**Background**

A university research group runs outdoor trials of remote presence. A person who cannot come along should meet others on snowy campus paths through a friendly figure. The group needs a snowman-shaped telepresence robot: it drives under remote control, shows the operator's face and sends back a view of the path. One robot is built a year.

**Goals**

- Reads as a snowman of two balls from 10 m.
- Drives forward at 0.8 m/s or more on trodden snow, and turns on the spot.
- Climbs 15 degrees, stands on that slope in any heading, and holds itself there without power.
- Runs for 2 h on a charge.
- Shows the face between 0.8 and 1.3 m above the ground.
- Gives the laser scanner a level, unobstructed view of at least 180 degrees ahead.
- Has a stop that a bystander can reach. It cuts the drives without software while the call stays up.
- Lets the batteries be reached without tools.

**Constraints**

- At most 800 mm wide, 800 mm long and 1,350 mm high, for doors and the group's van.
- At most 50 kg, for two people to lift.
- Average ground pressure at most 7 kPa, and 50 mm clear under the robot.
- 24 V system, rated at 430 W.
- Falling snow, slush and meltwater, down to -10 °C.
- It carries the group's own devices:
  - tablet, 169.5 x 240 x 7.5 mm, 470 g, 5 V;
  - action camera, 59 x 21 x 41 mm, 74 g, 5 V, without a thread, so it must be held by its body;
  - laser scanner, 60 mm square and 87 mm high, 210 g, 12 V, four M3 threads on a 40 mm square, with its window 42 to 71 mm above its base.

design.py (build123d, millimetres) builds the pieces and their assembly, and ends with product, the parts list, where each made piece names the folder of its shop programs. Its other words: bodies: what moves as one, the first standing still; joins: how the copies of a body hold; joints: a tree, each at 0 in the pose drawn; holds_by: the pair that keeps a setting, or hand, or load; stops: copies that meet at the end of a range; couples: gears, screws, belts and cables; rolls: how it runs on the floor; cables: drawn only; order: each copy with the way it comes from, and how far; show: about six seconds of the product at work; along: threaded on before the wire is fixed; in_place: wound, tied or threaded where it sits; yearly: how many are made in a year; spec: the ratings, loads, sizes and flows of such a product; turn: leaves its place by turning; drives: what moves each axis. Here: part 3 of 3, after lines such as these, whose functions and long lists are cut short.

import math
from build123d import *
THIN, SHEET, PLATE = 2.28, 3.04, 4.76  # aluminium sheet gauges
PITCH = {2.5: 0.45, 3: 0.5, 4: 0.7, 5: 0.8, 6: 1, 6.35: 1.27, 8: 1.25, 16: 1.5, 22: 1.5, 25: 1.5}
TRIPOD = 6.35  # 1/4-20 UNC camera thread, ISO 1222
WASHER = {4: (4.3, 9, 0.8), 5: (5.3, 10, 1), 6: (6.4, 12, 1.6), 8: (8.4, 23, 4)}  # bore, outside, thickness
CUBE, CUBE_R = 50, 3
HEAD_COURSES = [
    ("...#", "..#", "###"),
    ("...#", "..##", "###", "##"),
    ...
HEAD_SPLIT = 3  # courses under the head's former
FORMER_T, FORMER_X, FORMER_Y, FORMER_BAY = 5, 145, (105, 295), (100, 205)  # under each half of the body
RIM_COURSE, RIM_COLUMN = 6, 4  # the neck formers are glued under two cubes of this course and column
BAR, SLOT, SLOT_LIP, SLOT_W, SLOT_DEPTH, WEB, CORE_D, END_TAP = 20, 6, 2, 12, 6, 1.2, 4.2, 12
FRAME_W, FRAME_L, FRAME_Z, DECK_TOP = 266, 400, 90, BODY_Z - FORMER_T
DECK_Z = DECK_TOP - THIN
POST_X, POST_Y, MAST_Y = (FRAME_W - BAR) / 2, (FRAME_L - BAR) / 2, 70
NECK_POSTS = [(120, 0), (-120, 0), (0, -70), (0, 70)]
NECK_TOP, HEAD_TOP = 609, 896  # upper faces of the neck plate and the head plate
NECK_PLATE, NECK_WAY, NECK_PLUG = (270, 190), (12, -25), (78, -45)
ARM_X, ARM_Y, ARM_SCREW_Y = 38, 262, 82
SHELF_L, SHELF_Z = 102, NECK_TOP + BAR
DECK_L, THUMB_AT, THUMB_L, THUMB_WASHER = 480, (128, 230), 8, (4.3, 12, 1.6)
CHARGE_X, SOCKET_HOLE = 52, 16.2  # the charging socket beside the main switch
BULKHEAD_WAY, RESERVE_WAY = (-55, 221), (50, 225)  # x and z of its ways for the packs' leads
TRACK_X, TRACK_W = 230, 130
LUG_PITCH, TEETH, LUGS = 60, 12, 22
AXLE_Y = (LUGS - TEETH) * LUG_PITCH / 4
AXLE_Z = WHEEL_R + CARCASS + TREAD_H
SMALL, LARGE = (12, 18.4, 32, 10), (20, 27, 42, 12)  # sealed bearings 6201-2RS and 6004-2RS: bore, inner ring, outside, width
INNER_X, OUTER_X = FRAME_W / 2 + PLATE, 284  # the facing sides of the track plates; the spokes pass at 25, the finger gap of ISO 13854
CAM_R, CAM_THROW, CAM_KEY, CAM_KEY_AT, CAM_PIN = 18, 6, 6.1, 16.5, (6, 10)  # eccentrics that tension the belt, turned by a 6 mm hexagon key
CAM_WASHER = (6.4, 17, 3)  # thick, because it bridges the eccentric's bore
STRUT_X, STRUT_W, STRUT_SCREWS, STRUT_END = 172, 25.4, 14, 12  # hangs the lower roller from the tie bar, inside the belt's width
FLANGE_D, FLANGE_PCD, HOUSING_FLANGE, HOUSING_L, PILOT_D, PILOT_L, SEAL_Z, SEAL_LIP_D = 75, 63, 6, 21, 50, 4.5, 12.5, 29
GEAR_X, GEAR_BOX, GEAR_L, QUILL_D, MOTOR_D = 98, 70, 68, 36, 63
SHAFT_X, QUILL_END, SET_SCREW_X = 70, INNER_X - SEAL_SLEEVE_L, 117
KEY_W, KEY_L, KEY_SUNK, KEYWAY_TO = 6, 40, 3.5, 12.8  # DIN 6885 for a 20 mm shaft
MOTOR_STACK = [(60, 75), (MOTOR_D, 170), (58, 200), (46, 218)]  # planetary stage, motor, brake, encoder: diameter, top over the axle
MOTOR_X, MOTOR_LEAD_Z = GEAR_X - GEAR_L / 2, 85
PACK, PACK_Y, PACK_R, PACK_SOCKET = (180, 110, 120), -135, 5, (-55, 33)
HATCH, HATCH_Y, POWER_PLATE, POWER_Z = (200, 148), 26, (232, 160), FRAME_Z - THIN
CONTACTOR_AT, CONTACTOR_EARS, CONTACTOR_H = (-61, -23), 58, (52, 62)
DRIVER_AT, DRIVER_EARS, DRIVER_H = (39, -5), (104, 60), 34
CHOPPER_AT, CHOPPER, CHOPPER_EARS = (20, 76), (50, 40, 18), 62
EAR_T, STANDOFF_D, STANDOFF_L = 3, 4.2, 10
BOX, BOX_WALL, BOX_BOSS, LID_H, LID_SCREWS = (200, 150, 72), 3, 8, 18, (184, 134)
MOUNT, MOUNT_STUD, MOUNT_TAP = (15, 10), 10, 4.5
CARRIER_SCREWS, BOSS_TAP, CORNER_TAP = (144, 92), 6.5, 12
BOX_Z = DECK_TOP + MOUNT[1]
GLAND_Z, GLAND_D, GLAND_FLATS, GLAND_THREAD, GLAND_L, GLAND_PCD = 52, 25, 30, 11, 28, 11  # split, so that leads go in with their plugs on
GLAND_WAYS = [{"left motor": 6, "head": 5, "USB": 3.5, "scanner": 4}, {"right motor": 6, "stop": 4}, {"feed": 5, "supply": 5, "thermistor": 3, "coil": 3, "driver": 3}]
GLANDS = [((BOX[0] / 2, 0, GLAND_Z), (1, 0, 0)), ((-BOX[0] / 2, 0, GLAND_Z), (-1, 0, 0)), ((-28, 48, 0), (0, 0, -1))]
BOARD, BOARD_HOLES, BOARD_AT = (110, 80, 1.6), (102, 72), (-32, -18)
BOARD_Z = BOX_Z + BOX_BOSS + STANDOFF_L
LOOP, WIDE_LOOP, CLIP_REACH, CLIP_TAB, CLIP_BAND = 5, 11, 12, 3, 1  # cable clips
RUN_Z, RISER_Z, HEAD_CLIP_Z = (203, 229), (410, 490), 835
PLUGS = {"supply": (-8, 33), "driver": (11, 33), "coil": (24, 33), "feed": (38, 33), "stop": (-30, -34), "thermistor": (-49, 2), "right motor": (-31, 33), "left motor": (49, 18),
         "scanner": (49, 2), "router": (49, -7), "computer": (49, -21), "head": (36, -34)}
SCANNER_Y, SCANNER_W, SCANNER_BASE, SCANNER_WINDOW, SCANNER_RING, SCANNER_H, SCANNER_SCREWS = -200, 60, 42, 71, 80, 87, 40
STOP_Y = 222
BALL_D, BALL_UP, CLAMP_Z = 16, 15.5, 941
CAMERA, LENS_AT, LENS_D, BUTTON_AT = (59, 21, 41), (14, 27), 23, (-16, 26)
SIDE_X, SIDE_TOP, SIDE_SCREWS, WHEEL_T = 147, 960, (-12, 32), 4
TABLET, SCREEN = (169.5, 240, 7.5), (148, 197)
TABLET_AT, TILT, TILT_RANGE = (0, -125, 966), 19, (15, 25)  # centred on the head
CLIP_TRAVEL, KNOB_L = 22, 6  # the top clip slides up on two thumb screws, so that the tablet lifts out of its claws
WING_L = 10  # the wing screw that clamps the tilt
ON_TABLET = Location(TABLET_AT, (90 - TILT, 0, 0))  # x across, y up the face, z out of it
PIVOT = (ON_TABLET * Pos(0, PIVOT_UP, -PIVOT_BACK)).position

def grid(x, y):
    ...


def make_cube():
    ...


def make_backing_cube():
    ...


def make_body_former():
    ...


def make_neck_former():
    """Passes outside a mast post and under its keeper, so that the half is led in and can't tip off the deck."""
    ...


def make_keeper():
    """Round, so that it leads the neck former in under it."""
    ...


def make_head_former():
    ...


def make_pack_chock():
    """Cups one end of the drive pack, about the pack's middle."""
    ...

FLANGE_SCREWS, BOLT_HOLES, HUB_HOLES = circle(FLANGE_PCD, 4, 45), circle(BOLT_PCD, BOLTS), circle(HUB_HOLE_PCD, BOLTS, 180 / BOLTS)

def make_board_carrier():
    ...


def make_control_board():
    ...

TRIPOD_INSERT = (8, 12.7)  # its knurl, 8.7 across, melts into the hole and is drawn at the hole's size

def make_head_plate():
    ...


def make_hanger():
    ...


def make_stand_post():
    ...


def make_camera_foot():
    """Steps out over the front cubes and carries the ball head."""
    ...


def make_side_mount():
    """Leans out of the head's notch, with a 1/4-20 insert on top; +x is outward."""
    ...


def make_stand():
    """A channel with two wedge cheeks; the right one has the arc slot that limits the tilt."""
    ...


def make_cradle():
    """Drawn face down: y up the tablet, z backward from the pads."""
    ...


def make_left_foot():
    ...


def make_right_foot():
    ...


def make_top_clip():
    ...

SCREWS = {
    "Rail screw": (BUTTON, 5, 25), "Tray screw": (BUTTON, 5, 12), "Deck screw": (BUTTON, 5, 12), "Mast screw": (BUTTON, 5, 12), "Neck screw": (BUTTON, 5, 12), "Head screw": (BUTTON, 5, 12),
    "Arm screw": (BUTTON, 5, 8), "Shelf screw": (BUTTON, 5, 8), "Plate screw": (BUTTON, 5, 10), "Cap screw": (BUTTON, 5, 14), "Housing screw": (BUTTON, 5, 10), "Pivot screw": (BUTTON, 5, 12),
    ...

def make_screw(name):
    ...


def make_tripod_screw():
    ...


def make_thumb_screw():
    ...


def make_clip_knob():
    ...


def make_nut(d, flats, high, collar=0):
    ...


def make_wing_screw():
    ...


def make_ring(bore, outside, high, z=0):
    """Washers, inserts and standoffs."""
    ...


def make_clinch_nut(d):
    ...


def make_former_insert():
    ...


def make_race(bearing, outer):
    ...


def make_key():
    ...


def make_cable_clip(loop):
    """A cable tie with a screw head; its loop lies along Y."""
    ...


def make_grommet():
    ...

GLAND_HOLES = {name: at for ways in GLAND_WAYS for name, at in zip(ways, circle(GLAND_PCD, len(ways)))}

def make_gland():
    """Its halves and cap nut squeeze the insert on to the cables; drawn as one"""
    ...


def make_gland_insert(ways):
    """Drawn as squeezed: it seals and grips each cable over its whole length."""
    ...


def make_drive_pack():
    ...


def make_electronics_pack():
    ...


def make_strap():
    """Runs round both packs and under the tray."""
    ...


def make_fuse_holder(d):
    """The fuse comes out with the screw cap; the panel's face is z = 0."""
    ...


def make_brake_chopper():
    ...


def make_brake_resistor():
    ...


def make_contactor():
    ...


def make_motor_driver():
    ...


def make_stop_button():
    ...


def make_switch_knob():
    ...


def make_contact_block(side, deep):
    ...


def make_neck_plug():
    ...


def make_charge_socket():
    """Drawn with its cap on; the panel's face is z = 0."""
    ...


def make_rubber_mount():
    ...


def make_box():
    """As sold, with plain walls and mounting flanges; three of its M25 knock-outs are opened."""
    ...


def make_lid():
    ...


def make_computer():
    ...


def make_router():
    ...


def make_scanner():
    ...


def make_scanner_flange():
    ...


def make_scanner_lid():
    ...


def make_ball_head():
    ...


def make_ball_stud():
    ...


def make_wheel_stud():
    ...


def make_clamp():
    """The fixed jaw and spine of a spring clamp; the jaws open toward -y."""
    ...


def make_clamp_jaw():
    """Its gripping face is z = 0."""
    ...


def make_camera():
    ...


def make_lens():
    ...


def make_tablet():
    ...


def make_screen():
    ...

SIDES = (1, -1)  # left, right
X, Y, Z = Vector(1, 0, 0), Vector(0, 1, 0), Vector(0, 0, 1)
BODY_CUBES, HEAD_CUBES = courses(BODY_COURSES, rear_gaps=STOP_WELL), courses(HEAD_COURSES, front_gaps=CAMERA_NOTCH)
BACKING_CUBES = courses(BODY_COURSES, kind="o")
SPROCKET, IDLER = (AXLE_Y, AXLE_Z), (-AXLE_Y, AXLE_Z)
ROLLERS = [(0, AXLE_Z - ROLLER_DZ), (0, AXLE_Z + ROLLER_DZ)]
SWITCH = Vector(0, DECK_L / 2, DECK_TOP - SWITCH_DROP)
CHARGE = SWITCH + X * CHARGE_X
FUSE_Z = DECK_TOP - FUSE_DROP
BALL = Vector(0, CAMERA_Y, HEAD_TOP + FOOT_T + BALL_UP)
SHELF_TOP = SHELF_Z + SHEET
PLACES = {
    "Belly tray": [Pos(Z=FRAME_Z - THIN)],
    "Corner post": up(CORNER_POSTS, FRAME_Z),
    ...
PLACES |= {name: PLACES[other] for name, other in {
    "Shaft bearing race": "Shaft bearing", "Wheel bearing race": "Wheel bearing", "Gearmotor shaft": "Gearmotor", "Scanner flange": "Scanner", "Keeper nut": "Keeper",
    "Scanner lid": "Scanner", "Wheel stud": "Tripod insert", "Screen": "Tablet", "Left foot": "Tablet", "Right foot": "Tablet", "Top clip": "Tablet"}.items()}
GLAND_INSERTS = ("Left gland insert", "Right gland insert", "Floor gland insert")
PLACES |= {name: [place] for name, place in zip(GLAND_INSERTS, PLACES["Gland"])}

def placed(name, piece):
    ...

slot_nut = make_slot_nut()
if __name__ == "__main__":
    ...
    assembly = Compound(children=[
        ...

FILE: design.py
        *placed("Pack chock", make_pack_chock()),  # Pack chock
        *placed("Drive pack", make_drive_pack()),  # Drive pack
        *placed("Electronics pack", make_electronics_pack()),  # Electronics pack
        *placed("Strap", make_strap()),  # Strap
        *placed("Fuse holder", make_fuse_holder(22)),  # Fuse holder
        *placed("Electronics fuse", make_fuse_holder(16)),  # Electronics fuse
        *placed("Contactor", make_contactor()),  # Contactor
        *placed("Motor driver", make_motor_driver()),  # Motor driver
        *placed("Brake chopper", make_brake_chopper()),  # Brake chopper
        *placed("Brake resistor", make_brake_resistor()),  # Brake resistor
        *placed("Clinch nut", make_clinch_nut(4)),  # Clinch nut
        *placed("Switch knob", make_switch_knob()),  # Switch knob
        *placed("Stop button", make_stop_button()),  # Stop button
        *placed("Neck plug", make_neck_plug()),  # Neck plug
        *placed("Charge socket", make_charge_socket()),  # Charge socket
        *placed("Rubber mount", make_rubber_mount()),  # Rubber mount
        *placed("Box", make_box()),  # Box
        *placed("Gland", make_gland()),  # Gland
        *placed("Left gland insert", make_gland_insert(GLAND_WAYS[0])),  # Left gland insert
        *placed("Right gland insert", make_gland_insert(GLAND_WAYS[1])),  # Right gland insert
        *placed("Floor gland insert", make_gland_insert(GLAND_WAYS[2])),  # Floor gland insert
        *placed("Lid", make_lid()),  # Lid
        *placed("Board carrier", make_board_carrier()),  # Board carrier
        *placed("Control board", make_control_board()),  # Control board
        *placed("Computer", make_computer()),  # Computer
        *placed("Router", make_router()),  # Router
        *placed("Scanner", make_scanner()),  # Scanner
        *placed("Scanner flange", make_scanner_flange()),  # Scanner flange
        *placed("Scanner lid", make_scanner_lid()),  # Scanner lid
        *placed("Cube", make_cube()),  # Cube
        *placed("Backing cube", make_backing_cube()),  # Backing cube
        *placed("Body former", make_body_former()),  # Body former
        *placed("Neck former", make_neck_former()),  # Neck former
        *placed("Keeper", make_keeper()),  # Keeper
        *placed("Thumb screw", make_thumb_screw()),  # Thumb screw
        *placed("Head former", make_head_former()),  # Head former
        *placed("Head plate", make_head_plate()),  # Head plate
        *placed("Hanger", make_hanger()),  # Hanger
        *placed("Stand post", make_stand_post()),  # Stand post
        *placed("Side mount", make_side_mount()),  # Side mount
        *placed("Wheel stud", make_wheel_stud()),  # Wheel stud
        *placed("Camera foot", make_camera_foot()),  # Camera foot
        *placed("Tripod screw", make_tripod_screw()),  # Tripod screw
        *placed("Ball head", make_ball_head()),  # Ball head
        *placed("Ball stud", make_ball_stud()),  # Ball stud
        *placed("Clamp", make_clamp()),  # Clamp
        *placed("Clamp jaw", make_clamp_jaw()),  # Clamp jaw
        *placed("Camera", make_camera()),  # Camera
        *placed("Lens", make_lens()),  # Lens
        *placed("Stand", make_stand()),  # Stand
        *placed("Cradle", make_cradle()),  # Cradle
        *placed("Left foot", make_left_foot()),  # Left foot
        *placed("Right foot", make_right_foot()),  # Right foot
        *placed("Top clip", make_top_clip()),  # Top clip
        *placed("Clip knob", make_clip_knob()),  # Clip knob
        *placed("Tablet", make_tablet()),  # Tablet
        *placed("Screen", make_screen()),  # Screen
        *placed("Wing screw", make_wing_screw()),  # Wing screw
        *placed("Shaft bearing", make_race(LARGE, outer=True)),  # Shaft bearing
        *placed("Shaft bearing race", make_race(LARGE, outer=False)),  # Shaft bearing race
        *placed("Wheel bearing", make_race(SMALL, outer=True)),  # Wheel bearing
        *placed("Wheel bearing race", make_race(SMALL, outer=False)),  # Wheel bearing race
        *placed("Hub key", make_key()),  # Hub key
        *placed("Main switch", make_contact_block(46, 45)),  # Main switch
        *placed("Stop contacts", make_contact_block(34, 44)),  # Stop contacts
        *placed("Plug nut", make_nut(16, 19, 4)),  # Plug nut
        *placed("Fuse nut", make_nut(22, 27, 5)),  # Fuse nut
        *placed("Gland nut", make_nut(GLAND_D, GLAND_FLATS, 6)),  # Gland nut
        *placed("Mount nut", make_nut(4, 7, 3.2, 1.8)),  # Mount nut
        *placed("Pivot nut", make_nut(5, 8, 4.7, 1.5)),  # Pivot nut
        *placed("Lock nut", make_clinch_nut(5)),  # Lock nut
        *placed("Rail nut", slot_nut),  # Rail nut
        *placed("Plate nut", slot_nut),  # Plate nut
        *placed("Arm nut", slot_nut),  # Arm nut
        *placed("Shelf nut", slot_nut),  # Shelf nut
        *placed("Clip nut", slot_nut),  # Clip nut
        *placed("Bulkhead nut", slot_nut),  # Bulkhead nut
        *placed("Apron nut", slot_nut),  # Apron nut
        *placed("Keeper nut", slot_nut),  # Keeper nut
        *placed("Cable clip", make_cable_clip(LOOP)),  # Cable clip
        *placed("Wide clip", make_cable_clip(WIDE_LOOP)),  # Wide clip
        *placed("Grommet", make_grommet()),  # Grommet
        *placed("Head nut", make_clinch_nut(4)),  # Head nut
        *placed("Hatch nut", make_clinch_nut(4)),  # Hatch nut
        *placed("Thumb washer", make_ring(*THUMB_WASHER)),  # Thumb washer
        *placed("Clip screw", make_screw("Clip screw")),  # Clip screw
        *placed("End washer", make_ring(*WASHER[8])),  # End washer
        *placed("Cam washer", make_ring(*CAM_WASHER)),  # Cam washer
        *placed("Axle washer", make_ring(*WASHER[6])),  # Axle washer
        *placed("Former washer", make_ring(*WASHER[4])),  # Former washer
        *placed("Friction washer", make_ring(*WASHER[5])),  # Friction washer
        *placed("Lock washer", make_ring(*WASHER[5])),  # Lock washer
        *placed("Apron washer", make_ring(*WASHER[5])),  # Apron washer
        *placed("Board standoff", make_ring(3, STANDOFF_D, STANDOFF_L)),  # Board standoff
        *placed("Module standoff", make_ring(2.5, STANDOFF_D, STANDOFF_L)),  # Module standoff
        *placed("Former insert", make_former_insert()),  # Former insert
        *placed("Pad insert", make_ring(3, 4, 4, -4)),  # Pad insert
        *placed("Tripod insert", make_ring(TRIPOD, *TRIPOD_INSERT, -TRIPOD_INSERT[1])),  # Tripod insert
        *placed("Rail screw", make_screw("Rail screw")),  # Rail screw
        *placed("Tray screw", make_screw("Tray screw")),  # Tray screw
        *placed("Deck screw", make_screw("Deck screw")),  # Deck screw
        *placed("Mast screw", make_screw("Mast screw")),  # Mast screw
        *placed("Neck screw", make_screw("Neck screw")),  # Neck screw
        *placed("Arm screw", make_screw("Arm screw")),  # Arm screw
        *placed("Shelf screw", make_screw("Shelf screw")),  # Shelf screw
        *placed("Plate screw", make_screw("Plate screw")),  # Plate screw
        *placed("Cap screw", make_screw("Cap screw")),  # Cap screw
        *placed("End screw", make_screw("End screw")),  # End screw
        *placed("Gearhead screw", make_screw("Gearhead screw")),  # Gearhead screw
        *placed("Axle screw", make_screw("Axle screw")),  # Axle screw
        *placed("Housing screw", make_screw("Housing screw")),  # Housing screw
        *placed("Torque screw", make_screw("Torque screw")),  # Torque screw
        *placed("Strut screw", make_screw("Strut screw")),  # Strut screw
        *placed("Roller screw", make_screw("Roller screw")),  # Roller screw
        *placed("Chock screw", make_screw("Chock screw")),  # Chock screw
        *placed("Unit screw", make_screw("Unit screw")),  # Unit screw
        *placed("Mount screw", make_screw("Mount screw")),  # Mount screw
        *placed("Lid screw", make_screw("Lid screw")),  # Lid screw
        *placed("Carrier screw", make_screw("Carrier screw")),  # Carrier screw
        *placed("Board screw", make_screw("Board screw")),  # Board screw
        *placed("Module screw", make_screw("Module screw")),  # Module screw
        *placed("Scanner screw", make_screw("Scanner screw")),  # Scanner screw
        *placed("Head screw", make_screw("Head screw")),  # Head screw
        *placed("Former screw", make_screw("Former screw")),  # Former screw
        *placed("Spacer screw", make_screw("Spacer screw")),  # Spacer screw
        *placed("Side screw", make_screw("Side screw")),  # Side screw
        *placed("Foot screw", make_screw("Foot screw")),  # Foot screw
        *placed("Pad screw", make_screw("Pad screw")),  # Pad screw
        *placed("Pivot screw", make_screw("Pivot screw")),  # Pivot screw
        *placed("Wheel bolt", make_screw("Wheel bolt")),  # Wheel bolt
        *placed("Hatch screw", make_screw("Hatch screw")),  # Hatch screw
        *placed("Bulkhead screw", make_screw("Bulkhead screw")),  # Bulkhead screw
        *placed("Apron screw", make_screw("Apron screw")),  # Apron screw
        *placed("Skid screw", make_screw("Skid screw")),  # Skid screw
        *placed("Keeper screw", make_screw("Keeper screw")),  # Keeper screw
    ])


# ================================================================ the product
def copies(*names, where=lambda at: True):
    return [f"{name}-{k}" for name in names for k, place in enumerate(PLACES[name], 1) if where(place.position)]


def place_of(copy):
    name, _, k = copy.rpartition("-")
    return PLACES[name][int(k) - 1].position


def on(side, axis=None, x=(0, 2 * TRACK_X)):
    """Chooses what lies on that side, round a (y, z) axis, within a stretch of x."""
    return lambda at: x[0] < side * at.X < x[1] and (axis is None or math.dist(axis, (at.Y, at.Z)) < FLANGE_D / 2)


def joined(name, others, how):
    """Joins each copy of a piece to the nearest copy of the others."""
    return [[copy, min(copies(*others), key=lambda other: (place_of(other) - place_of(copy)).length), how] for copy in copies(name)]


def put(names, way=None, travel=40):
    return {"put": names} | ({"from": list(way), "travel": travel} if way else {})


def group(name, steps, way, travel):
    return [{"group": name, "steps": steps}, put([f"@{name}"], way, travel)]


def threads(d, male, *runs):
    return [{"male": male, "d": d, "pitch": PITCH[d], "from": list(a), "to": list(b)} for a, b in runs]


def tapped(d, points, z0, z1):
    return threads(d, False, *[((x, y, z0), (x, y, z1)) for x, y in points])


def each(names):
    return [names] if isinstance(names, str) else names


def made(names, material, finish):
    return {name: {"folder": name.lower().replace(" ", "_"), "material": material, "finish": finish} for name in each(names)}


def bought(names, what, finish=None, grams=None, **more):
    return {name: {"bought": what} | ({"finish": finish} if finish else {}) | ({"grams": grams} if grams else {}) | more for name in each(names)}

# The cubes are glued into four shells: two halves of the body, the head on its former, and the head's cap, which the stand holds down.
BODY_NAMES, HEAD_NAMES = dict(zip(BODY_CUBES, copies("Cube"))), dict(zip(HEAD_CUBES, copies("Cube")[len(BODY_CUBES):]))
BODY_NAMES |= dict(zip(BACKING_CUBES, copies("Backing cube")))
FRONT, REAR = [{cell: name for cell, name in BODY_NAMES.items() if cell[2] * s > 0} for s in (-1, 1)]
CHIN, BROW, CAP = [{cell: name for cell, name in HEAD_NAMES.items() if low <= cell[0] < high} for low, high in ((0, HEAD_SPLIT), (HEAD_SPLIT, HEAD_SPLIT + 1), (HEAD_SPLIT + 1, len(HEAD_COURSES)))]
ON_BODY_FORMER = lambda k, i, j: k == 0 and abs(j) * CUBE / 2 < FORMER_Y[1]
ON_NECK_FORMER = lambda k, i, j: k == RIM_COURSE and abs(i) == 2 * RIM_COLUMN + 1 and abs(j) <= 3
NECK_FORMERS = dict(zip([(-1, -1), (1, 1), (1, -1), (-1, 1)], copies("Neck former")))  # by the signs of x and y
ON_HEAD_FORMER = lambda k, i, j: k in (HEAD_SPLIT - 1, HEAD_SPLIT) and {abs(i), abs(j)} != {3, 7}


def touching(k, i, j):
    return [(k + s, i, j) for s in SIDES] + [(k, i + 2 * s, j) for s in SIDES] + [(k, i, j + 2 * s) for s in SIDES]


def glued(shell, former=None, seated=lambda *cell: False):
    return [[name, shell[other], "glue"] for cell, name in shell.items() for other in touching(*cell) if other in shell and other > cell] + [[name, former, "glue"] for cell, name in shell.items() if seated(*cell)]


def laid(shell, way, seated):
    """Course by course, each cube against one that is already there."""
    steps, done = [], set()
    for course in sorted({cell[0] for cell in shell}, key=lambda k: k * way.Z):
        for turn in range(12):
            ready = [cell for cell in shell if cell[0] == course and cell not in done and (cell[1] + cell[2]) // 2 % 2 == turn % 2 and (seated(*cell) or done.intersection(touching(*cell)))]
            if ready:
                steps.append(put([shell[cell] for cell in ready], way, CUBE + 10))
                done.update(ready)
    return steps


SIDE_NAMES = {1: "left", -1: "right"}
INBOARD, OUTBOARD = (0, TRACK_X), (TRACK_X, 2 * TRACK_X)
WHEEL = ("Wheel disc", "Dowel sleeve", "Clamp ring", "Wheel bolt")
RUNNERS = {"idler": IDLER, "lower roller": ROLLERS[0], "upper roller": ROLLERS[1]}


def side_steps(s):
    """One side frame with its drive and track, built on the bench."""
    side, out = SIDE_NAMES[s], X * s
    here = lambda *names, axis=None, x=(0, 2 * TRACK_X): copies(*names, where=on(s, axis, x))
    housing = lambda x, way: [put(here("Bearing housing", x=x)), put(here("Lip seal", x=x), way), put(here("Shaft bearing", "Shaft bearing race", x=x), way)]
    spokes = lambda axis, middle: [put(here("Dowel sleeve", axis=axis), out, 70), put(here("Wheel disc", axis=axis, x=INBOARD), out, 70), put(here(middle), out, 70)]
    bearings = lambda axis: [put(here("Wheel bearing", "Wheel bearing race", axis=axis, x=INBOARD), -out), put(here("Distance tube", axis=axis), out, 70),
                             put(here("Wheel bearing", "Wheel bearing race", axis=axis, x=OUTBOARD), out)]
    screwed = lambda x, way: [put(here("Axle washer", "Cam washer", x=x), way), put(here("Axle screw", "Roller screw", x=x), way)]
    hull, post, strut = (0, INNER_X - 1), (INNER_X - 1, STRUT_X - 9), (STRUT_X - 9, TRACK_X)
    return [
        put(here("Inner plate")), put(here("Cam pin", x=INBOARD), -out), put(here("Corner post", "Mast post"), -out), put(here("Plate nut", "Rail nut", "Bulkhead nut"), -Z, 170), put(here("Plate screw"), out),
        put(here("Torque post"), -out), *screwed(post, out),
        *group(f"{side} shaft", [*housing(INBOARD, -out), put(here("Circlip"), -out), put(here("Drive shaft"), out, 100), put(here("Seal sleeve", x=hull), -out, 80), put(here("Hub key"), Z)], out, 90),
        put(here("Housing screw"), -out),
        *group(f"{side} gearmotor", [put(here("Gearmotor", "Gearmotor shaft")), *group(f"{side} torque arm", [put(here("Torque arm")), put(here("Torque bush"), out)], out, 40), put(here("Gearhead screw"), out)], -out, 60),
        put(here("Torque screw"), -out), put(here("Set screw"), Z, 20),
        *group(f"{side} tie", [put(here("Tie bar")), put(here("Roller strut"), -Z), put(here("Strut screw"), Z, 60), put(here("Short axle"), out), *screwed(strut, -out)], out, 40),
        put(here("Axle", "Idler axle"), out), put(here("Eccentric", x=INBOARD), -out, 20), *screwed(hull, -out), put(here("Idler spacer"), out, 170),
        *group(f"{side} sprocket", [put(here("Sprocket hub")), *spokes(SPROCKET, "Star")], out, 110),
        *group(f"{side} idler", [put(here("Idler hub")), *bearings(IDLER), *spokes(IDLER, "Idler ring")], out, 110),
        *[step for name in ("lower roller", "upper roller") for step in group(f"{side} {name}", [put(here("Roller", axis=RUNNERS[name])), *bearings(RUNNERS[name])], out, 110)],
        put(here("Track"), out, 140),  # with the outer discs still off, its lugs slide into the gullets and pass either side of the rollers
        put(here("Wheel disc", x=OUTBOARD), out, 70), put(here("Clamp ring"), out, 70), put(here("Wheel bolt"), out, 80), put(here("Axle sleeve", "Seal sleeve", x=OUTBOARD), out),
        *group(f"{side} outer plate", [put(here("Outer plate")), put(here("Cam pin", x=OUTBOARD), out), *group(f"{side} outer bearing", housing(OUTBOARD, out), -out, 30)], out, 50),
        put(here("End washer"), out), put(here("End screw"), out), put(here("Bearing cap"), out), put(here("Cap screw"), out),
        put(here("Eccentric", x=OUTBOARD), out), *screwed(OUTBOARD, out),  # the outer eccentric tensions the belt, and its screw locks it
    ]


def half_steps(name, shell, s):
    here = lambda *names: copies(*names, where=lambda at: at.Y * s > 0)
    steps = [put([copies("Body former")[s > 0]]), put(here("Former insert"), Z), *laid(shell, Z, ON_BODY_FORMER), put([NECK_FORMERS[x, s] for x in SIDES], -Z, 30)]
    return [*group(name, steps, Y * s, 320), put(here("Thumb washer"), -Z, 15), put(here("Thumb screw"), -Z, 15)]


def clip_steps(low, high):
    """The cable clips between two heights: nuts down the posts' slots, then each clip with its screw."""
    steps = [put(copies("Clip nut", where=lambda at: low < at.Z < high), Z, 430)]
    for names in (("Cable clip", "Wide clip"), ("Clip screw",)):
        for way in (X, -X):
            steps.append(put([f"{name}-{k}" for name in names for k, at in enumerate(PLACES[name], 1) if low < at.position.Z < high and at.z_axis.direction.dot(way) > 0], way, 20))
    return steps


def clamp_steps(k):
    return group(f"clamp {k}", [put([f"Clamp-{k}"]), put([f"Clamp jaw-{k}"], Z)], Z, 20)


def cable(d, finish, *corners, end="frame"):
    """A cable along straight runs, with each corner bent to four diameters where there is room."""
    points = [Vector(p) for p in corners]
    legs = [b - a for a, b in zip(points, points[1:])]
    through = [(points[0], legs[0])]
    for k, (before, after) in enumerate(zip(legs, legs[1:]), 1):
        room = min(before.length * (0.95 if k == 1 else 0.48), after.length * (0.95 if k == len(legs) - 1 else 0.48))
        reach = min(4 * d * math.tan(math.radians(before.get_angle(after)) / 2), room)
        through += [(points[k] - before.normalized() * reach, before), (points[k] + after.normalized() * reach, after)]
    return {"d": d, "finish": finish, "through": [*[["frame", list(at), list(way.normalized())] for at, way in through], [end, list(points[-1]), list(legs[-1].normalized())]]}


def plug(name, below=0):
    """From a plug on the control board up to the height of the glands, or so far below it."""
    x, y = BOARD_AT[0] + PLUGS[name][0], BOARD_AT[1] + PLUGS[name][1]
    return (x, y, BOARD_Z + BOARD[2]), (x, y, WAY_Z - below)


def through_gland(name, inside, outside):
    """Along a cable's way in its gland, from so far inside the box's face to so far beyond the gland's nose."""
    gland = next(place for place, ways in zip(PLACES["Gland"], GLAND_WAYS) if name in ways)
    return [(gland * Pos(*GLAND_HOLES[name], z)).position for z in (-inside, GLAND_L + outside)]


def through_floor(name, above, below):
    """From a plug on the control board, over the board so far above the side glands, and down through the gland in the floor."""
    return *plug(name, -above), *through_gland(name, GLAND_Z + above, below)


def to_motor(s):
    """Along the motor's outer side, to its power plug."""
    return (s * GEAR_X, MAST_Y + 20, LEAD_Z), (s * GEAR_X, AXLE_Y - 12, LEAD_Z)


def riser(x, y):
    """Up a mast post, through both of its clips."""
    return (x, y, RISER_Z[0] - 35), (x, y, RISER_Z[1] + 30)


def to_scanner(aside, lower):
    """Through the neck plate's grommet and forward over the shelf arms."""
    x, y = NECK_WAY[0] + aside, NECK_WAY[1]
    return (x, y, 560 - lower), (x, y, SHELF_TOP + 15), (x, SCANNER_Y + SCANNER_W / 2, SHELF_TOP + 15)


def up_the_neck(s):
    """Through a clip on the front neck post."""
    return [(s * (BAR / 2 + OFF_POST), NECK_POSTS[2][1] - CLIP_REACH, z) for z in (HEAD_CLIP_Z - 35, 872)]


OFF_POST, (LOW, HIGH) = CLIP_BAND + LOOP / 2, RUN_Z
RUN_X, RISER_X, WIDE_X = POST_X - BAR / 2 - OFF_POST, FRAME_W / 2 + OFF_POST, FRAME_W / 2 + CLIP_BAND + WIDE_LOOP / 2
WIDE_RUN_X = POST_X - BAR / 2 - CLIP_BAND - WIDE_LOOP / 2
SOCKET_Y, SWITCH_Y = PACK_Y + PACK_SOCKET[1] + 12, SWITCH.Y - 22
WAY_Z, TAIL_Z, LEAD_Z = BOX_Z + GLAND_Z, AXLE_Z + MOTOR_STACK[-1][1], AXLE_Z + MOTOR_LEAD_Z
DRIVER_Z, CHOPPER_Z, STUD_Z = POWER_Z + DRIVER_H, POWER_Z + CHOPPER[2], POWER_Z + CONTACTOR_H[1]
ACROSS = {name: d for ways in GLAND_WAYS for name, d in ways.items()}
RED, BLACK, GREY, BLUE, YELLOW = [f"{colour} plastic" for colour in ("red", "black", "grey", "blue", "yellow")]
DYED = "#202022 anodised aluminium"
AL, BENT, PROFILE, STAINLESS = "aluminium 6061-T6", "aluminium 5052-H32", "aluminium 6063-T6", "stainless steel 303"
GEARMOTOR = "DC gear motor 24 V 150 W, IP65, 30:1 right-angle, 80 rpm, keyed hollow output 20 mm, with enclosed encoder and 0.3 N m brake with monitored hand release"
SLOT_NUT = "slot nut M5 with spring ball, for profile slot 6"
SCANNER_UNIT, CAMERA_UNIT, TABLET_UNIT = "laser scanner 12 V 8 W, 270 degrees, 30 m", "action camera 5 V 3 W with Wi-Fi", "tablet 9.7 inch, 5 V 10 W, with speakers and microphone"
BOX_UNIT, BALL_UNIT, CLAMP_UNIT = "polycarbonate enclosure IP66 200 x 150 x 90 with mounting flanges, M25 knock-outs, lid and gasket", "mini ball head 1/4-20 with wing screw brake", "spring clamp for cameras, 1/4-20"
STOP_UNIT, SWITCH_UNIT = "emergency stop button 22 mm, break contact 24 V 6 A", "main switch 22 mm, two poles, 48 V 63 A"
ORIGIN = [(0, 0)]

product = {
    "name": "Snowman telepresence robot",
    "yearly": 1,
    "pieces": {
        **made(("Cube", "Backing cube"), "foam", "white plastic"), **made("Body former", "ABS", "white plastic"), **made(("Head former", "Neck former", "Bulkhead"), "ABS", BLACK),
        **made(("Cross rail", "Corner post", "Mast post", "Neck post", "Shelf arm"), PROFILE, "aluminium"), **made("Skid bar", PROFILE, DYED),
        **made(("Belly tray", "Deck", "Board carrier", "Power plate", "Apron"), BENT, "aluminium"),
        **made(("Head plate", "Scanner shelf", "Torque arm", "Torque post", "Hanger", "Stand post", "Distance tube", "Dowel sleeve", "Pack chock", "Keeper"), AL, "aluminium"),
        **made(("Neck plate", "Stop shelf", "Inner plate", "Outer plate", "Bearing housing", "Bearing cap", "Sprocket hub", "Idler hub", "Clamp ring", "Idler spacer", "Tie bar", "Roller strut", "Axle", "Axle sleeve"), AL, DYED),
        **made(("Wheel disc", "Star", "Idler ring"), "HDPE", BLACK),
        **made("Roller", "acetal (POM)", BLACK),
        **made(("Drive shaft", "Short axle", "Idler axle", "Seal sleeve"), STAINLESS, "stainless steel"), **made("Eccentric", "stainless steel 304", "stainless steel"),
        **made("Stand", BENT, "black paint"), **made("Cradle", BENT, "black paint"),
        **made(("Left foot", "Right foot", "Top clip", "Side mount", "Camera foot", "Fascia"), "PA12", BLACK),
        **made("Control board", "FR4", "green"),

        **bought("Track", f"rubber track belt {TRACK_W} x {LUG_PITCH} x {LUGS}", "black rubber", 2410, material="rubber"),
        **bought("Gearmotor", GEARMOTOR, "black paint", 2120, threads=tapped(5, FLANGE_SCREWS, 0, -12)),
        **bought("Gearmotor shaft", GEARMOTOR, "steel", 500, threads=threads(6, False, ((QUILL_D / 2, 0, SET_SCREW_X - GEAR_X), (KEYWAY_TO, 0, SET_SCREW_X - GEAR_X)))),
        **bought("Torque bush", "bonded rubber bush in steel tubes, 6 x 16 x 12", "zinc steel", 8),
        **bought("Circlip", "internal retaining ring DIN 472 42 x 1.75, a spring clip", "stainless steel", 6, material="stainless spring steel 301", flexible=True), **bought("Cam pin", f"ISO2338 {CAM_PIN[0]}x{CAM_PIN[1]}"),
        **bought("Shaft bearing", "BEARING 6004"), **bought("Shaft bearing race", "BEARING 6004"), **bought("Wheel bearing", "BEARING 6201"), **bought("Wheel bearing race", "BEARING 6201"),
        **bought("Lip seal", "shaft seal 25 x 35 x 7", "black rubber", 5, material="rubber NBR"),
        **bought("Hub key", "parallel key DIN 6885 A 6 x 6 x 40", "steel", 11),
        **bought("Drive pack", "lithium battery pack 24 V 20 Ah, seven cells in series, in a sealed case with IP67 plug, handle, protection, thermistor and fused charge port", BLACK, 3200),
        **bought("Electronics pack", "lithium battery pack 24 V 3.5 Ah, seven 18650 cells, sealed, with IP67 plug, protection, thermistor and fused charge port", BLUE, 400),
        **bought("Strap", "webbing strap 25 mm with cam buckle", "black fabric", 45, material="fabric"),
        **bought("Fuse holder", "panel fuse holder M22, IP67, with screw cap and 10 x 38 fuse 40 A", BLACK, 45, threads=threads(22, True, ((0, 0, 0), (0, 0, -12)))),
        **bought("Electronics fuse", "panel fuse holder M16, IP67, with screw cap and 6.3 x 32 fuse 7.5 A", BLACK, 20, threads=threads(16, True, ((0, 0, 0), (0, 0, -12)))),
        **bought("Fuse nut", "lock nut M22 x 1.5", "nickel", 10, threads=tapped(22, ORIGIN, 0, 5)),
        **bought("Brake chopper", "potted brake chopper with ideal diode (regen clamp), 12 to 58 V 40 A, set to 31 V", BLACK, 70),
        **bought("Brake resistor", "aluminium-housed resistor 3.3 ohm 100 W, sealed, with flying leads", "#c9a23c anodised aluminium", 120),
        **bought("Contactor", "sealed contactor 80 A, coil 24 V 3 W", GREY, 180),
        **bought("Motor driver", "potted dual motor driver 24 V (40 at most) 2 x 25 A, IP67 with terminal cover, with ramp, current limit and serial reports", "#2f5fb0 anodised aluminium", 250),
        **bought("Switch knob", SWITCH_UNIT, RED, 25, threads=threads(22, True, ((0, 0, 0), (0, 0, -THIN - 10)))), **bought("Main switch", SWITCH_UNIT, GREY, 110, threads=tapped(22, ORIGIN, 0, -11)),
        **bought("Stop button", STOP_UNIT, RED, 25, threads=threads(22, True, ((0, 0, 0), (0, 0, -SHEET - 10)))), **bought("Stop contacts", STOP_UNIT, BLACK, 30, threads=tapped(22, ORIGIN, 0, -11)),
        **bought("Neck plug", "keyed panel socket and plug M16, 4 poles, 5 A", "nickel", 22, threads=threads(16, True, ((0, 0, 0), (0, 0, -20)))),  # drawn mated as one
        **bought("Charge socket", "keyed panel socket M16 with cap, 4 poles, 5 A", "nickel", 16, threads=threads(16, True, ((0, 0, 0), (0, 0, -14)))),
        **bought("Plug nut", "lock nut M16 x 1.5", "nickel", 4, threads=tapped(16, ORIGIN, 0, 4)),
        **bought("Box", BOX_UNIT, "light grey plastic", 290, material="PC", threads=tapped(4, grid(*LID_SCREWS), BOX[2], BOX[2] - CORNER_TAP) + tapped(4, grid(*CARRIER_SCREWS), BOX_BOSS, BOX_BOSS - BOSS_TAP)),
        **bought("Lid", BOX_UNIT, "clear", 140, material="PC"), **bought("Mount nut", "ISO10511 M4"),
        **bought("Gland", "split cable gland M25 IP66", BLACK, 18, threads=threads(GLAND_D, True, ((0, 0, 0), (0, 0, -GLAND_THREAD)))),
        **{name: {"bought": f"slit insert for a cable gland M25, ways {' + '.join(map(str, ways.values()))} mm", "finish": "black rubber", "grams": 4, "material": "rubber EPDM"} for name, ways in zip(GLAND_INSERTS, GLAND_WAYS)},
        **bought("Gland nut", "gland lock nut M25 x 1.5", BLACK, 3, threads=tapped(GLAND_D, ORIGIN, 0, 6)),
        **bought("Rubber mount", "anti-vibration mount 15 x 10, M4 hole and stud", "black rubber", 6, threads=tapped(4, ORIGIN, 0, MOUNT_TAP) + threads(4, True, ((0, 0, MOUNT[1]), (0, 0, MOUNT[1] + MOUNT_STUD)))),
        **bought("Computer", "single-board computer 5 V 6 W", "green plastic", 50), **bought("Router", "LTE and Wi-Fi router module 12 V 3 W", "green plastic", 25),
        **bought("Scanner", SCANNER_UNIT, BLACK, 180, threads=tapped(3, grid(SCANNER_SCREWS, SCANNER_SCREWS), 0, 7)),
        **bought("Scanner flange", SCANNER_UNIT, "#e8641b plastic", 20), **bought("Scanner lid", SCANNER_UNIT, BLACK, 10),
        **bought("Camera", CAMERA_UNIT, "#d8dadc plastic", 66), **bought("Lens", CAMERA_UNIT, BLACK, 8),
        **bought("Tablet", TABLET_UNIT, BLACK, 400), **bought("Screen", TABLET_UNIT, "#2b2e3e plastic", 70),
        **bought("Ball head", BALL_UNIT, DYED, 28, threads=tapped(TRIPOD, ORIGIN, 0, 6)),
        **bought("Ball stud", BALL_UNIT, DYED, 16, threads=threads(TRIPOD, True, ((0, 0, CLAMP_Z - BALL.Z), (0, 0, CLAMP_Z - BALL.Z + 5)))),
        **bought("Wheel stud", "tripod stud 1/4-20 with thumb wheel", BLACK, 8, threads=threads(TRIPOD, True, ((0, 0, 0), (0, 0, -7)), ((0, 0, WHEEL_T), (0, 0, WHEEL_T + 5)))),
        **bought("Clamp", CLAMP_UNIT, BLACK, 20, threads=tapped(TRIPOD, ORIGIN, 0, 7)), **bought("Clamp jaw", CLAMP_UNIT, BLACK, 9),

        **{name: {"bought": f"{standard} M{d}x{length}"} for name, (standard, d, length) in SCREWS.items()},
        **bought("Rail screw", "ISO7380 M5x25", "blackened steel"), **bought("Pivot screw", "ISO7380 M5x12", "blackened steel"),
        **bought(("Rail nut", "Plate nut", "Arm nut", "Shelf nut", "Clip nut", "Bulkhead nut", "Apron nut", "Keeper nut"), SLOT_NUT, "zinc steel", 3, threads=tapped(5, ORIGIN, -0.8, -5.2)),
        **bought(("Cable clip", "Wide clip"), "screw-mount cable tie M5, nylon", BLACK, 1), **bought("Grommet", "push-in grommet 20 x 26 for 3 mm sheet", "black rubber", 3, material="rubber"),
        **bought("Set screw", "ISO4026 M6x6"), **bought("Pivot nut", "ISO7040 M5"),
        **bought("Cam washer", "heavy washer DIN 7349 M6", "stainless steel", 4.6), **bought("Axle washer", "ISO7089 M6"), **bought("Former washer", "ISO7089 M4"), **bought(("Lock washer", "Apron washer"), "ISO7089 M5"), **bought("Friction washer", "NYLON M5"),
        **bought("End washer", "heavy washer DIN 6340 M8", "blackened steel", 11), **bought("Lock nut", "CLINCH M5"),
        **bought("Wing screw", f"wing screw DIN 316 M5 x {WING_L}", "blackened steel", 6, threads=threads(5, True, ((0, 0, 0), (0, 0, -WING_L)))),
        **bought(("Clinch nut", "Head nut", "Hatch nut"), "CLINCH M4"), **bought("Board standoff", "STANDOFF M3x10"), **bought("Module standoff", "STANDOFF M2.5x10"), **bought("Pad insert", "INSERT M3x4"),
        **bought("Former insert", "flanged heat-set insert M4, knurled", "brass", 0.8, threads=tapped(4, ORIGIN, 0, -FORMER_T)),
        **bought("Tripod insert", "heat-set insert 1/4-20", "brass", 2.2, threads=tapped(TRIPOD, ORIGIN, 0, -TRIPOD_INSERT[1])),
        **bought("Tripod screw", "countersunk camera screw 1/4-20 x 10", "stainless steel", 3, threads=threads(TRIPOD, True, ((0, 0, -3.45), (0, 0, -10)))),
        **bought("Thumb screw", f"knurled thumb screw DIN 464 M4 x {THUMB_L}", "stainless steel", 7, threads=threads(4, True, ((0, 0, 0), (0, 0, -THUMB_L)))),
        **bought("Clip knob", f"knurled thumb screw DIN 464 M3 x {KNOB_L}", "blackened steel", 3.5, threads=threads(3, True, ((0, 0, 0), (0, 0, -KNOB_L)))),
        **bought("Thumb washer", "heavy washer DIN 7349 M4", "stainless steel", 1.2),
    },
    "bodies": {
        "frame": ["Belly tray-1"],
        **{f"{side} sprocket": copies(*WHEEL, "Sprocket hub", "Star", "Drive shaft", "Hub key", "Seal sleeve", "Shaft bearing race", "End washer", "End screw",
                                      "Set screw", "Gearmotor shaft", where=on(s, SPROCKET)) for s, side in SIDE_NAMES.items()},
        **{f"{side} {name}": copies(*WHEEL, "Idler hub", "Idler ring", "Roller", "Wheel bearing", where=on(s, axis)) for s, side in SIDE_NAMES.items() for name, axis in RUNNERS.items()},
        "tablet": copies("Cradle", "Tablet", "Screen", "Left foot", "Right foot", "Pad screw", "Lock nut", "Lock washer", "Wing screw") + copies("Pad insert")[:4] + ["Friction washer-3"],
        "tablet clip": copies("Top clip", "Clip knob") + copies("Pad insert")[4:],
        "camera": ["Ball stud-1", "Clamp-1", "Clamp jaw-1", "Camera-1", "Lens-1"],
    },
    "joins": [
        *glued(FRONT, "Body former-1", ON_BODY_FORMER), *glued(REAR, "Body former-2", ON_BODY_FORMER), *glued(CHIN, "Head former-1", ON_HEAD_FORMER), *glued(BROW, "Head former-1", ON_HEAD_FORMER), *glued(CAP),
        *[[name, NECK_FORMERS[i // abs(i), j // abs(j)], "glue"] for (k, i, j), name in BODY_NAMES.items() if ON_NECK_FORMER(k, i, j)],
        *joined("Torque bush", ["Torque arm"], "press"), *joined("Cam pin", ["Inner plate", "Outer plate"], "press"),
        *joined("Lip seal", ["Bearing housing"], "press"), *joined("Wheel bearing", ["Idler hub", "Roller"], "press"),
        *[[f"Shaft bearing race-{k}", f"Drive shaft-{k}", "press"] for k in (1, 2)],
        *joined("Clinch nut", ["Power plate"], "press"), *joined("Hatch nut", ["Belly tray"], "press"), *joined("Head nut", ["Head plate"], "press"), *joined("Lock nut", ["Cradle"], "press"),
        *joined("Board standoff", ["Board carrier"], "press"), *joined("Module standoff", ["Board carrier"], "press"),
        # The knurled inserts are melted in with an iron
        *joined("Tripod insert", ["Side mount"], "press"), *[[f"Former insert-{k}", f"Body former-{(k + 1) // 2}", "press"] for k in range(1, 5)],
        *[[f"Pad insert-{k}", f"{('Left foot', 'Right foot', 'Top clip')[(k - 1) // 2]}-1", "press"] for k in range(1, 7)],
        ["Fascia-1", "Scanner shelf-1", "glue"],
        ["Strap-1", "Drive pack-1", "tie"], ["Strap-1", "Electronics pack-1", "tie"],  # drawn tight by its cam buckle
        ["Clamp-1", "Camera-1", "clamp"],
    ],
    # Each idler's axle is also set 6 mm either way along its slots by its eccentrics, once for a belt; it stands clamped here and is no joint
    "joints": [
        *[{"name": f"{side} {name}", "type": "hinge", "on": "frame", "moves": f"{side} {name}", "at": [s * TRACK_X, *axis], "axis": [1, 0, 0]}
          for s, side in SIDE_NAMES.items() for name, axis in {"sprocket": SPROCKET, **RUNNERS}.items()],
        {"name": "tablet tilt", "type": "hinge", "on": "frame", "moves": "tablet", "at": list(PIVOT), "axis": [-1, 0, 0], "range": [angle - TILT for angle in TILT_RANGE], "holds_by": ["Friction washer-3", "Stand-1"]},
        {"name": "tablet clip", "type": "slide", "on": "tablet", "moves": "tablet clip", "at": list(place_of("Clip knob-1")), "axis": list(ON_TABLET.y_axis.direction), "range": [0, CLIP_TRAVEL],
         "holds_by": ["Clip knob-1", "Cradle-1"]},
        {"name": "camera aim", "type": "ball", "on": "frame", "moves": "camera", "at": list(BALL), "axis": [0, 0, 1], "range": {"tilt": [-30, 30], "lean": [-30, 20], "turn": [-90, 90]},
         "holds_by": ["Ball head-1", "Ball stud-1"]},  # the socket allows 30 degrees all round; backward the tablet is in the way
    ],
    "stops": [{"joint": "tablet tilt", "at": angle - TILT, "between": ["Wing screw-1", "Stand-1"]} for angle in TILT_RANGE]
             + [{"joint": "tablet clip", "at": end, "between": ["Clip knob-1", "Cradle-1"]} for end in (0, CLIP_TRAVEL)],
    "couples": [{"follows": f"{side} {name}", "drive": f"{side} sprocket", "belt": copies("Track", where=on(s))[0],
                 "between": [copies("Wheel disc", "Roller", where=on(s, axis))[0], *copies("Star", where=on(s))]} for s, side in SIDE_NAMES.items() for name, axis in RUNNERS.items()],
    # The sprockets roll on their belts, and the belts on the floor; opposite speeds turn it on the spot
    "rolls": {"along": [0, -1, 0], "wheels": [[f"{side} sprocket", *copies("Star", where=on(s))] for s, side in SIDE_NAMES.items()]},
    # 0.6 N m at 2400 rpm, through 30:1 at 80%; the driver's 16 A limit gives twice that. 80 rpm moves the belt at 0.96 m/s.
    # The driver ramps every start and reversal at 0.5 m/s2. Up a snowy slope of 15 degrees 46 kg then asks 12 N m a side, a turn on the spot 10; parked there it asks 6.7 of a brake that holds 9.
    # The brakes slip at 157 N together, or 196 N with the gearheads' losses. At 40 kg it takes 172 N at the belts to lift an end on that slope, so a stop can lift one toward its skid.
    # Their levers latch them off, to push it without power. A 3 A switch under each lever then breaks the stop rail, so it can't be driven until both are back.
    # The motors can lift the nose against an obstacle. The board's inertial sensor cuts their torque at 18 degrees of pitch or roll either way, or when an end rises at 30 degrees a second.
    # Behind that, the anti-tip skids land at 20 degrees, of the 38 at which the robot would balance; further over, the belts lose the ground, and it would take 61 to fall. It reverses at 0.3 m/s at most.
    "drives": [{"joint": f"{side} sprocket", "by": copies("Gearmotor", "Gearmotor shaft", where=on(s)), "rated": 14, "peak": 28, "speed": 480, "brake": True} for s, side in SIDE_NAMES.items()],
    # Drive rail, 24 V, 32 A peak: drive pack, 40 A fuse, main switch pole 1, contactor, brake chopper, motor driver, both motors (16 A peak each); 4 mm2 leads.
    # The chopper's ideal diode lets nothing back from the motors to pack, feed or stop rail. It holds the driver's side at 31 V through the resistor, with the contactor open or shut:
    #   72 W down 15 degrees at full speed, of 100 W steady and 290 W at most.
    # Feed, 24 V, 2.5 A: from the main switch's output, through a 7.5 A fuse, to the control board with its own 5 A fuse; it never exceeds the pack's 29.4 V. It alone supplies the
    #   stop rail, 24 V, 0.8 A: through the stop button and both release levers' switches to the contactor's coil and both brakes, each switched low by a transistor.
    #   The button, a lifted lever, a blown fuse or a tripped drive pack cuts the drives and the brakes' current, so that the brakes set.
    # Reserve, 24 V, 1.7 A: electronics pack, 7.5 A fuse, main switch pole 2, control board with a second 5 A fuse. Two diodes join feed and reserve, so either pack keeps the link up; 560 Wh last about 3 h of driving.
    #   From them, 12 V, 1 A: scanner and router; 5 V, 1.4 A: computer, controller and both encoders; through the neck plug, 5 V, 2 A: tablet, and 5 V, 0.6 A: camera.
    # All three fuses unscrew from the rear panel, with the shell on. The leads to them are sheathed and clipped, and guarded by each pack's own short-circuit protection.
    # Each motor's tail cable carries its brake, its lever's switch and its encoder. The driver takes serial commands from the board and reports current and faults; the board takes its commands from the computer.
    # The board reads the stop button, the levers, both packs' voltages and the drive pack's thermistor. Both packs stay in, and are charged indoors through the rear socket, 5 A and 1 A.
    # No two sockets on the board take the same plug. The plugs on the cables' ends are not drawn
    "cables": [
        cable(4.5, RED, (-61, SOCKET_Y, 217), (-61, -38, 217), (-RUN_X, 30, LOW), (-RUN_X, 211, LOW), (-88, 220, FUSE_Z), (-62, 220, FUSE_Z)),  # drive pack to fuse
        cable(4.5, RED, (-CHARGE_X, 205, FUSE_Z + 10), (-CHARGE_X, 205, LOW), (-23, 205, LOW)),  # fuse to main switch
        cable(4.5, RED, (-23, SWITCH_Y, HIGH), (-RUN_X, SWITCH_Y, HIGH), (-RUN_X, 40, HIGH), (-122, -46, HIGH), (-122, -46, 182), (-72, -23, 182), (-72, -23, STUD_Z)),  # main switch to contactor
        cable(4.5, RED, (-50, -23, STUD_Z), (-50, -23, 172), (3, 66, 140), (3, 66, CHOPPER_Z)),  # contactor to chopper
        cable(4.5, RED, (33, 66, CHOPPER_Z), (33, 66, 142), (33, 27, 142), (33, 27, DRIVER_Z)),  # chopper to driver
        cable(4.5, BLACK, (42, 27, DRIVER_Z), (42, 27, 142), (40, 66, 142), (40, 66, CHOPPER_Z)),  # driver back to chopper
        cable(4.5, BLACK, (14, 86, CHOPPER_Z), (14, 86, 182), (20, -15, 190), (-49, -36, 217), (-49, SOCKET_Y, 217)),  # chopper back to the drive pack
        cable(5, GREY, (-5, 62, 100), (-34, 62, 100), (-34, 11, 100), (-73, 11, 100), (-73, 31, 100)),  # chopper to resistor, two cores in silicone
        cable(7, BLACK, (70, 27, DRIVER_Z), (70, 27, 168), (50, -34, 168), (110, -34, 178), (90, 30, 184), *to_motor(1)),  # left motor, two cores
        cable(7, BLACK, (8, 27, DRIVER_Z), (8, 27, 170), (-GEAR_X, 10, 176), *to_motor(-1)),  # right motor, two cores
        cable(3, RED, (-20, 214, SWITCH.Z - 23), (-20, 214, FUSE_Z), (-7, 214, FUSE_Z)),  # main switch's output to the feed's fuse
        cable(3, BLACK, (52, 27, DRIVER_Z), (52, 27, 145), (116, -30, 160), (WIDE_RUN_X + 3.6, 15, LOW), (WIDE_RUN_X + 3.6, 207, LOW), (98, 221, LOW), (45, 221, 192), (28, 221, FUSE_Z),
              (7, 221, FUSE_Z)),  # the feed's return, from the driver's minus to its core in the next cable
        cable(ACROSS["feed"], RED, *through_floor("feed", 12, 26), (WIDE_RUN_X, 24, LOW + 2.6), (WIDE_RUN_X, 216, LOW + 2.6), (45, 216, 192), (28, 216, FUSE_Z), (7, 216, FUSE_Z)),  # feed to board, two cores
        cable(5, BLUE, (RESERVE_WAY[0], -107, RESERVE_WAY[1]), (RESERVE_WAY[0], -42, RESERVE_WAY[1]), (80, -20, LOW - 2.6), (WIDE_RUN_X, 12, LOW - 2.6), (WIDE_RUN_X, 213, LOW - 2.6),
              (82, 222, FUSE_Z), (59, 222, FUSE_Z)),  # electronics pack to its fuse, two cores
        cable(5, BLUE, (CHARGE_X, 199, FUSE_Z + 7), (CHARGE_X, 199, LOW), (23, 199, LOW)),  # that fuse to main switch, two cores
        cable(ACROSS["supply"], BLUE, *through_floor("supply", 0, 19), (60, 10, 216), (WIDE_RUN_X, 20, HIGH + 3), (WIDE_RUN_X, SWITCH_Y, HIGH + 3), (23, SWITCH_Y, HIGH + 3)),  # main switch to board, two cores
        cable(5.5, BLACK, CHARGE - Y * 16, (CHARGE_X, 204, CHARGE.Z), (WIDE_RUN_X, 212, HIGH - 2.5), (WIDE_RUN_X, -24, HIGH - 2.5), (-54, -24, HIGH - 2.5), (-54, -72, HIGH - 2.5),
              (-43, SOCKET_Y, 220)),  # charging socket to drive pack, four cores
        cable(3, BLACK, (-38, -102, 218), (-20, -84, 222), (44, -84, 224), (44, -107, 224)),  # two of them on to the electronics pack
        cable(ACROSS["thermistor"], GREY, *through_floor("thermistor", 6, 14), (-55, -30, 218), (-55, SOCKET_Y, 218)),  # drive pack's thermistor, two cores
        cable(ACROSS["coil"], GREY, *through_floor("coil", 22, 20), (-61, 85, 195), (-35, 85, 140), (-61, 20, 130), (-61, -1, 130)),  # contactor's coil, two cores, with slack to let the power plate down
        cable(ACROSS["driver"], GREY, *through_floor("driver", 17, 36), (45, 70, 192), (39, -40, 180), (39, -40, POWER_Z + 26)),  # driver's commands and reports, four cores
        *[cable(ACROSS[f"{side} motor"], GREY, plug(f"{side} motor")[0], *through_gland(f"{side} motor", BOX[0] / 2 - s * plug(f"{side} motor")[0][0], 38), (s * 166, 0, TAIL_Z + 32), (s * MOTOR_X, 40, TAIL_Z + 32),
                (s * MOTOR_X, AXLE_Y, TAIL_Z + 32), (s * MOTOR_X, AXLE_Y, TAIL_Z)) for s, side in SIDE_NAMES.items()],  # brakes, levers' switches and encoders, eight cores each
        cable(ACROSS["stop"], YELLOW, *plug("stop", 4), *through_gland("stop", 24, 24), *riser(-RISER_X, MAST_Y + CLIP_REACH), (-120, 140, 535), (0, STOP_Y, 535), (0, STOP_Y, SHELF_Z - 44)),  # stop button, two cores
        cable(ACROSS["scanner"], BLACK, *plug("scanner"), *through_gland("scanner", 30, 18), *riser(WIDE_X, MAST_Y - CLIP_REACH - 2), *to_scanner(2, 6)),  # scanner's 12 V, two cores
        cable(ACROSS["USB"], BLACK, (56, 23, 290), (56, 48, 290), (56, 48, 318), *through_gland("USB", 30, 36), (164, 60, 325), *riser(WIDE_X, MAST_Y - CLIP_REACH + 2), *to_scanner(6.5, -10)),  # scanner's USB
        cable(ACROSS["head"], GREY, *plug("head"), *through_gland("head", 30, 24), *riser(RISER_X, CLIP_REACH - MAST_Y), (125, -25, 545), (*NECK_PLUG, 545), (*NECK_PLUG, NECK_TOP - 22)),  # 5 V to the neck plug, four cores
        cable(3.5, GREY, (76, -45, NECK_TOP + 38), (76, -45, 700), (-35, -40, 760), *up_the_neck(-1), (-38, -124, 872), (-38, -124, 928), (0, -134, 928),
              (ON_TABLET * Pos(0, 0, -TABLET[2] / 2)).position, end="tablet"),  # tablet's USB
        cable(3, GREY, (80, -45, NECK_TOP + 38), (80, -45, 730), *up_the_neck(1), (40, -126, 872), (40, -126, 932), (50, -176, 936), (50, -176, 966), (CAMERA[0] / 2, -176, 966), end="camera"),  # camera's USB
        cable(3, GREY, *plug("computer", 8), (80.5, -36, WAY_Z - 8), (80.5, -36, BOARD_Z + 10)),  # computer's 5 V and serial line, four cores
        cable(2.5, GREY, *plug("router", 8), (35, -28, WAY_Z - 8), (48, 20, WAY_Z - 8), (48, 58, WAY_Z - 8), (48, 58, BOARD_Z + 5)),  # router's 12 V, two cores
        cable(3, BLUE, (40, 23, 288), (40, 42, 288), (40, 42, 310), (18, 45, 310), (18, 45, BOARD_Z + 13)),  # network, computer to router
    ],
    "order": [
        put(["Belly tray-1"]), put(copies("Hatch nut"), Z), put(copies("Pack chock"), Z), put(copies("Chock screw"), -Z),
        *[step for s, side in SIDE_NAMES.items() for step in group(f"{side} side", side_steps(s), X * s, 150)], put(copies("Tray screw"), -Z),
        put(["Cross rail-1"], -Y), *group("rear rail", [put(["Cross rail-2"]), put(copies("Apron nut"), X, 230)], Y, 150),
        *[put(copies("Rail screw", where=lambda at: at.Y * s > 0), Y * s) for s in SIDES],
        put(["Skid bar-1"], -Y), put(["Skid bar-2"], Y), *[put(copies("Skid screw", where=on(s)), X * s) for s in SIDES],
        put(["Apron-1"], Z), put(copies("Apron washer"), Z), put(copies("Apron screw"), Z),
        *group("bulkhead", [put(["Bulkhead-1"]), put(["Grommet-2"], -Y)], Z, 170), put(copies("Bulkhead screw"), Y),
        *group("power plate", [put(["Power plate-1"]), put(copies("Clinch nut"), -Z), put(copies("Contactor", "Motor driver", "Brake chopper", "Brake resistor"), Z), put(copies("Unit screw"), Z)], -Z, 70),
        put(copies("Hatch screw"), -Z),
        *clip_steps(0, DECK_Z),
        *group("deck", [
            put(["Deck-1"]), put(copies("Fuse holder", "Electronics fuse", "Charge socket", "Switch knob"), Y, 60), put(["Fuse nut-1", *copies("Plug nut")[1:]], -Y, 60), put(["Main switch-1"], -Y),
            put(copies("Rubber mount"), Z), put(copies("Mount screw"), -Z),
            *group("box", [put(["Box-1"]), *group("carrier", [put(["Board carrier-1"]), put(copies("Board standoff", "Module standoff"), -Z)], Z, 100), put(copies("Carrier screw"), Z),
                           *[step for k, (_, way) in enumerate(GLANDS, 1) for step in (put([f"Gland-{k}"], way), put([f"Gland nut-{k}"], -Vector(way), 20), put(copies(GLAND_INSERTS[k - 1]), way, 20))]], Z, 40),
            put(copies("Mount nut"), Z)], Z, 430), put(copies("Deck screw"), Z), *clip_steps(DECK_Z, NECK_TOP),
        put(copies("Keeper nut"), Z, 60), *[put(copies(name, where=on(s)), X * s) for s in SIDES for name in ("Keeper", "Keeper screw")],
        put(copies("Control board", "Computer", "Router"), Z, 80), put(copies("Board screw", "Module screw"), Z), put(["Lid-1"], Z), put(copies("Lid screw"), Z),
        put(["Drive pack-1"], Z, 180), put(["Electronics pack-1"], Z, 60), {"put": ["Strap-1"], "in_place": "threaded"},
        *group("neck", [
            put(["Neck plate-1"]), put(["Grommet-1"], Z), put(copies("Neck post"), Z), put(copies("Neck screw"), -Z), *clip_steps(NECK_TOP, HEAD_TOP), put(["Neck plug-1"], Z), put(["Plug nut-1"], -Z),
            put(copies("Shelf arm"), Z, 300), put(copies("Arm nut", "Shelf nut"), Y, 2 * ARM_Y), put(copies("Arm screw"), -Z),
            *group("scanner", [put(["Scanner shelf-1"]), put(copies("Scanner", "Scanner flange", "Scanner lid"), Z), put(copies("Scanner screw"), -Z)], Z, 40),
            *group("stop", [put(["Stop shelf-1"]), put(["Stop button-1"], Z), put(["Stop contacts-1"], -Z)], Z, 60), put(copies("Shelf screw"), Z), put(["Fascia-1"], -Y)], Z, 60), put(copies("Mast screw"), Z),
        *half_steps("front half", FRONT, -1), *half_steps("rear half", REAR, 1),
        *group("head", [
            put(["Head plate-1"]), put(copies("Head nut"), -Z), put(copies("Hanger"), -Z), put(copies("Spacer screw")[:4], Z), put(copies("Stand post"), Z), put(copies("Spacer screw")[4:8], -Z),
            *group("head shell", [put(["Head former-1"]), *laid(CHIN, -Z, ON_HEAD_FORMER), *laid(BROW, Z, ON_HEAD_FORMER)], -Z, 70), put(copies("Former washer"), -Z), put(copies("Former screw"), -Z)], Z, 220),
        put(copies("Head screw"), Z),
        *group("side mounts", [put(copies("Side mount")), put(copies("Tripod insert"), Z)], Z, 30), put(copies("Side screw"), Z),
        *group("camera foot", [put(["Camera foot-1"]), put(["Ball head-1", "Ball stud-1"], Z), put(["Tripod screw-1"], -Z)], Z, 30), put(copies("Foot screw"), Z),
        *group("cap", laid(CAP, Z, lambda *cell: cell == (HEAD_SPLIT + 1, 3, 1)), Z, 120),
        put(["Stand-1"], Z), put(copies("Spacer screw")[8:], Z),
        *group("cradle", [
            put(["Cradle-1"]), put(["Lock nut-1"], X),
            *group("feet", [put(copies("Left foot", "Right foot")), put(copies("Pad insert")[:4], -ON_TABLET.z_axis.direction)], ON_TABLET.z_axis.direction, 20), put(copies("Pad screw"), -ON_TABLET.z_axis.direction),
            put(["Tablet-1", "Screen-1"], ON_TABLET.y_axis.direction),
            *group("clip", [put(["Top clip-1"]), put(copies("Pad insert")[4:], -ON_TABLET.z_axis.direction)], ON_TABLET.y_axis.direction, 40), put(copies("Clip knob"), -ON_TABLET.z_axis.direction)], Z, 100),
        put(copies("Friction washer")[:2], Z), put(["Friction washer-3"], Y),
        *[step for k, s in enumerate(SIDES, 1) for step in (put([f"Pivot screw-{k}"], X * s), put([f"Pivot nut-{k}"], X * -s))], put(["Lock washer-1"], -X), put(["Wing screw-1"], -X),
        put(copies("Wheel stud"), Z), *clamp_steps(1), *clamp_steps(2), *clamp_steps(3), put(["Camera-1", "Lens-1"], -Y),
    ],
    "show": [
        {"move": {"roll": 700}, "seconds": 2.5},
        {"move": {"tablet tilt": TILT_RANGE[1] - TILT, "camera aim.turn": 30}, "seconds": 0.8},
        {"move": {"tablet tilt": TILT_RANGE[0] - TILT, "camera aim.turn": -30}, "seconds": 1},
        {"move": {"roll": 0, "tablet tilt": 0, "camera aim.turn": 0}, "seconds": 2.2},
    ],
    "spec": {"size": [700, 796, 1200], "grams": 40000, "volts": 24, "watts": 430},
}
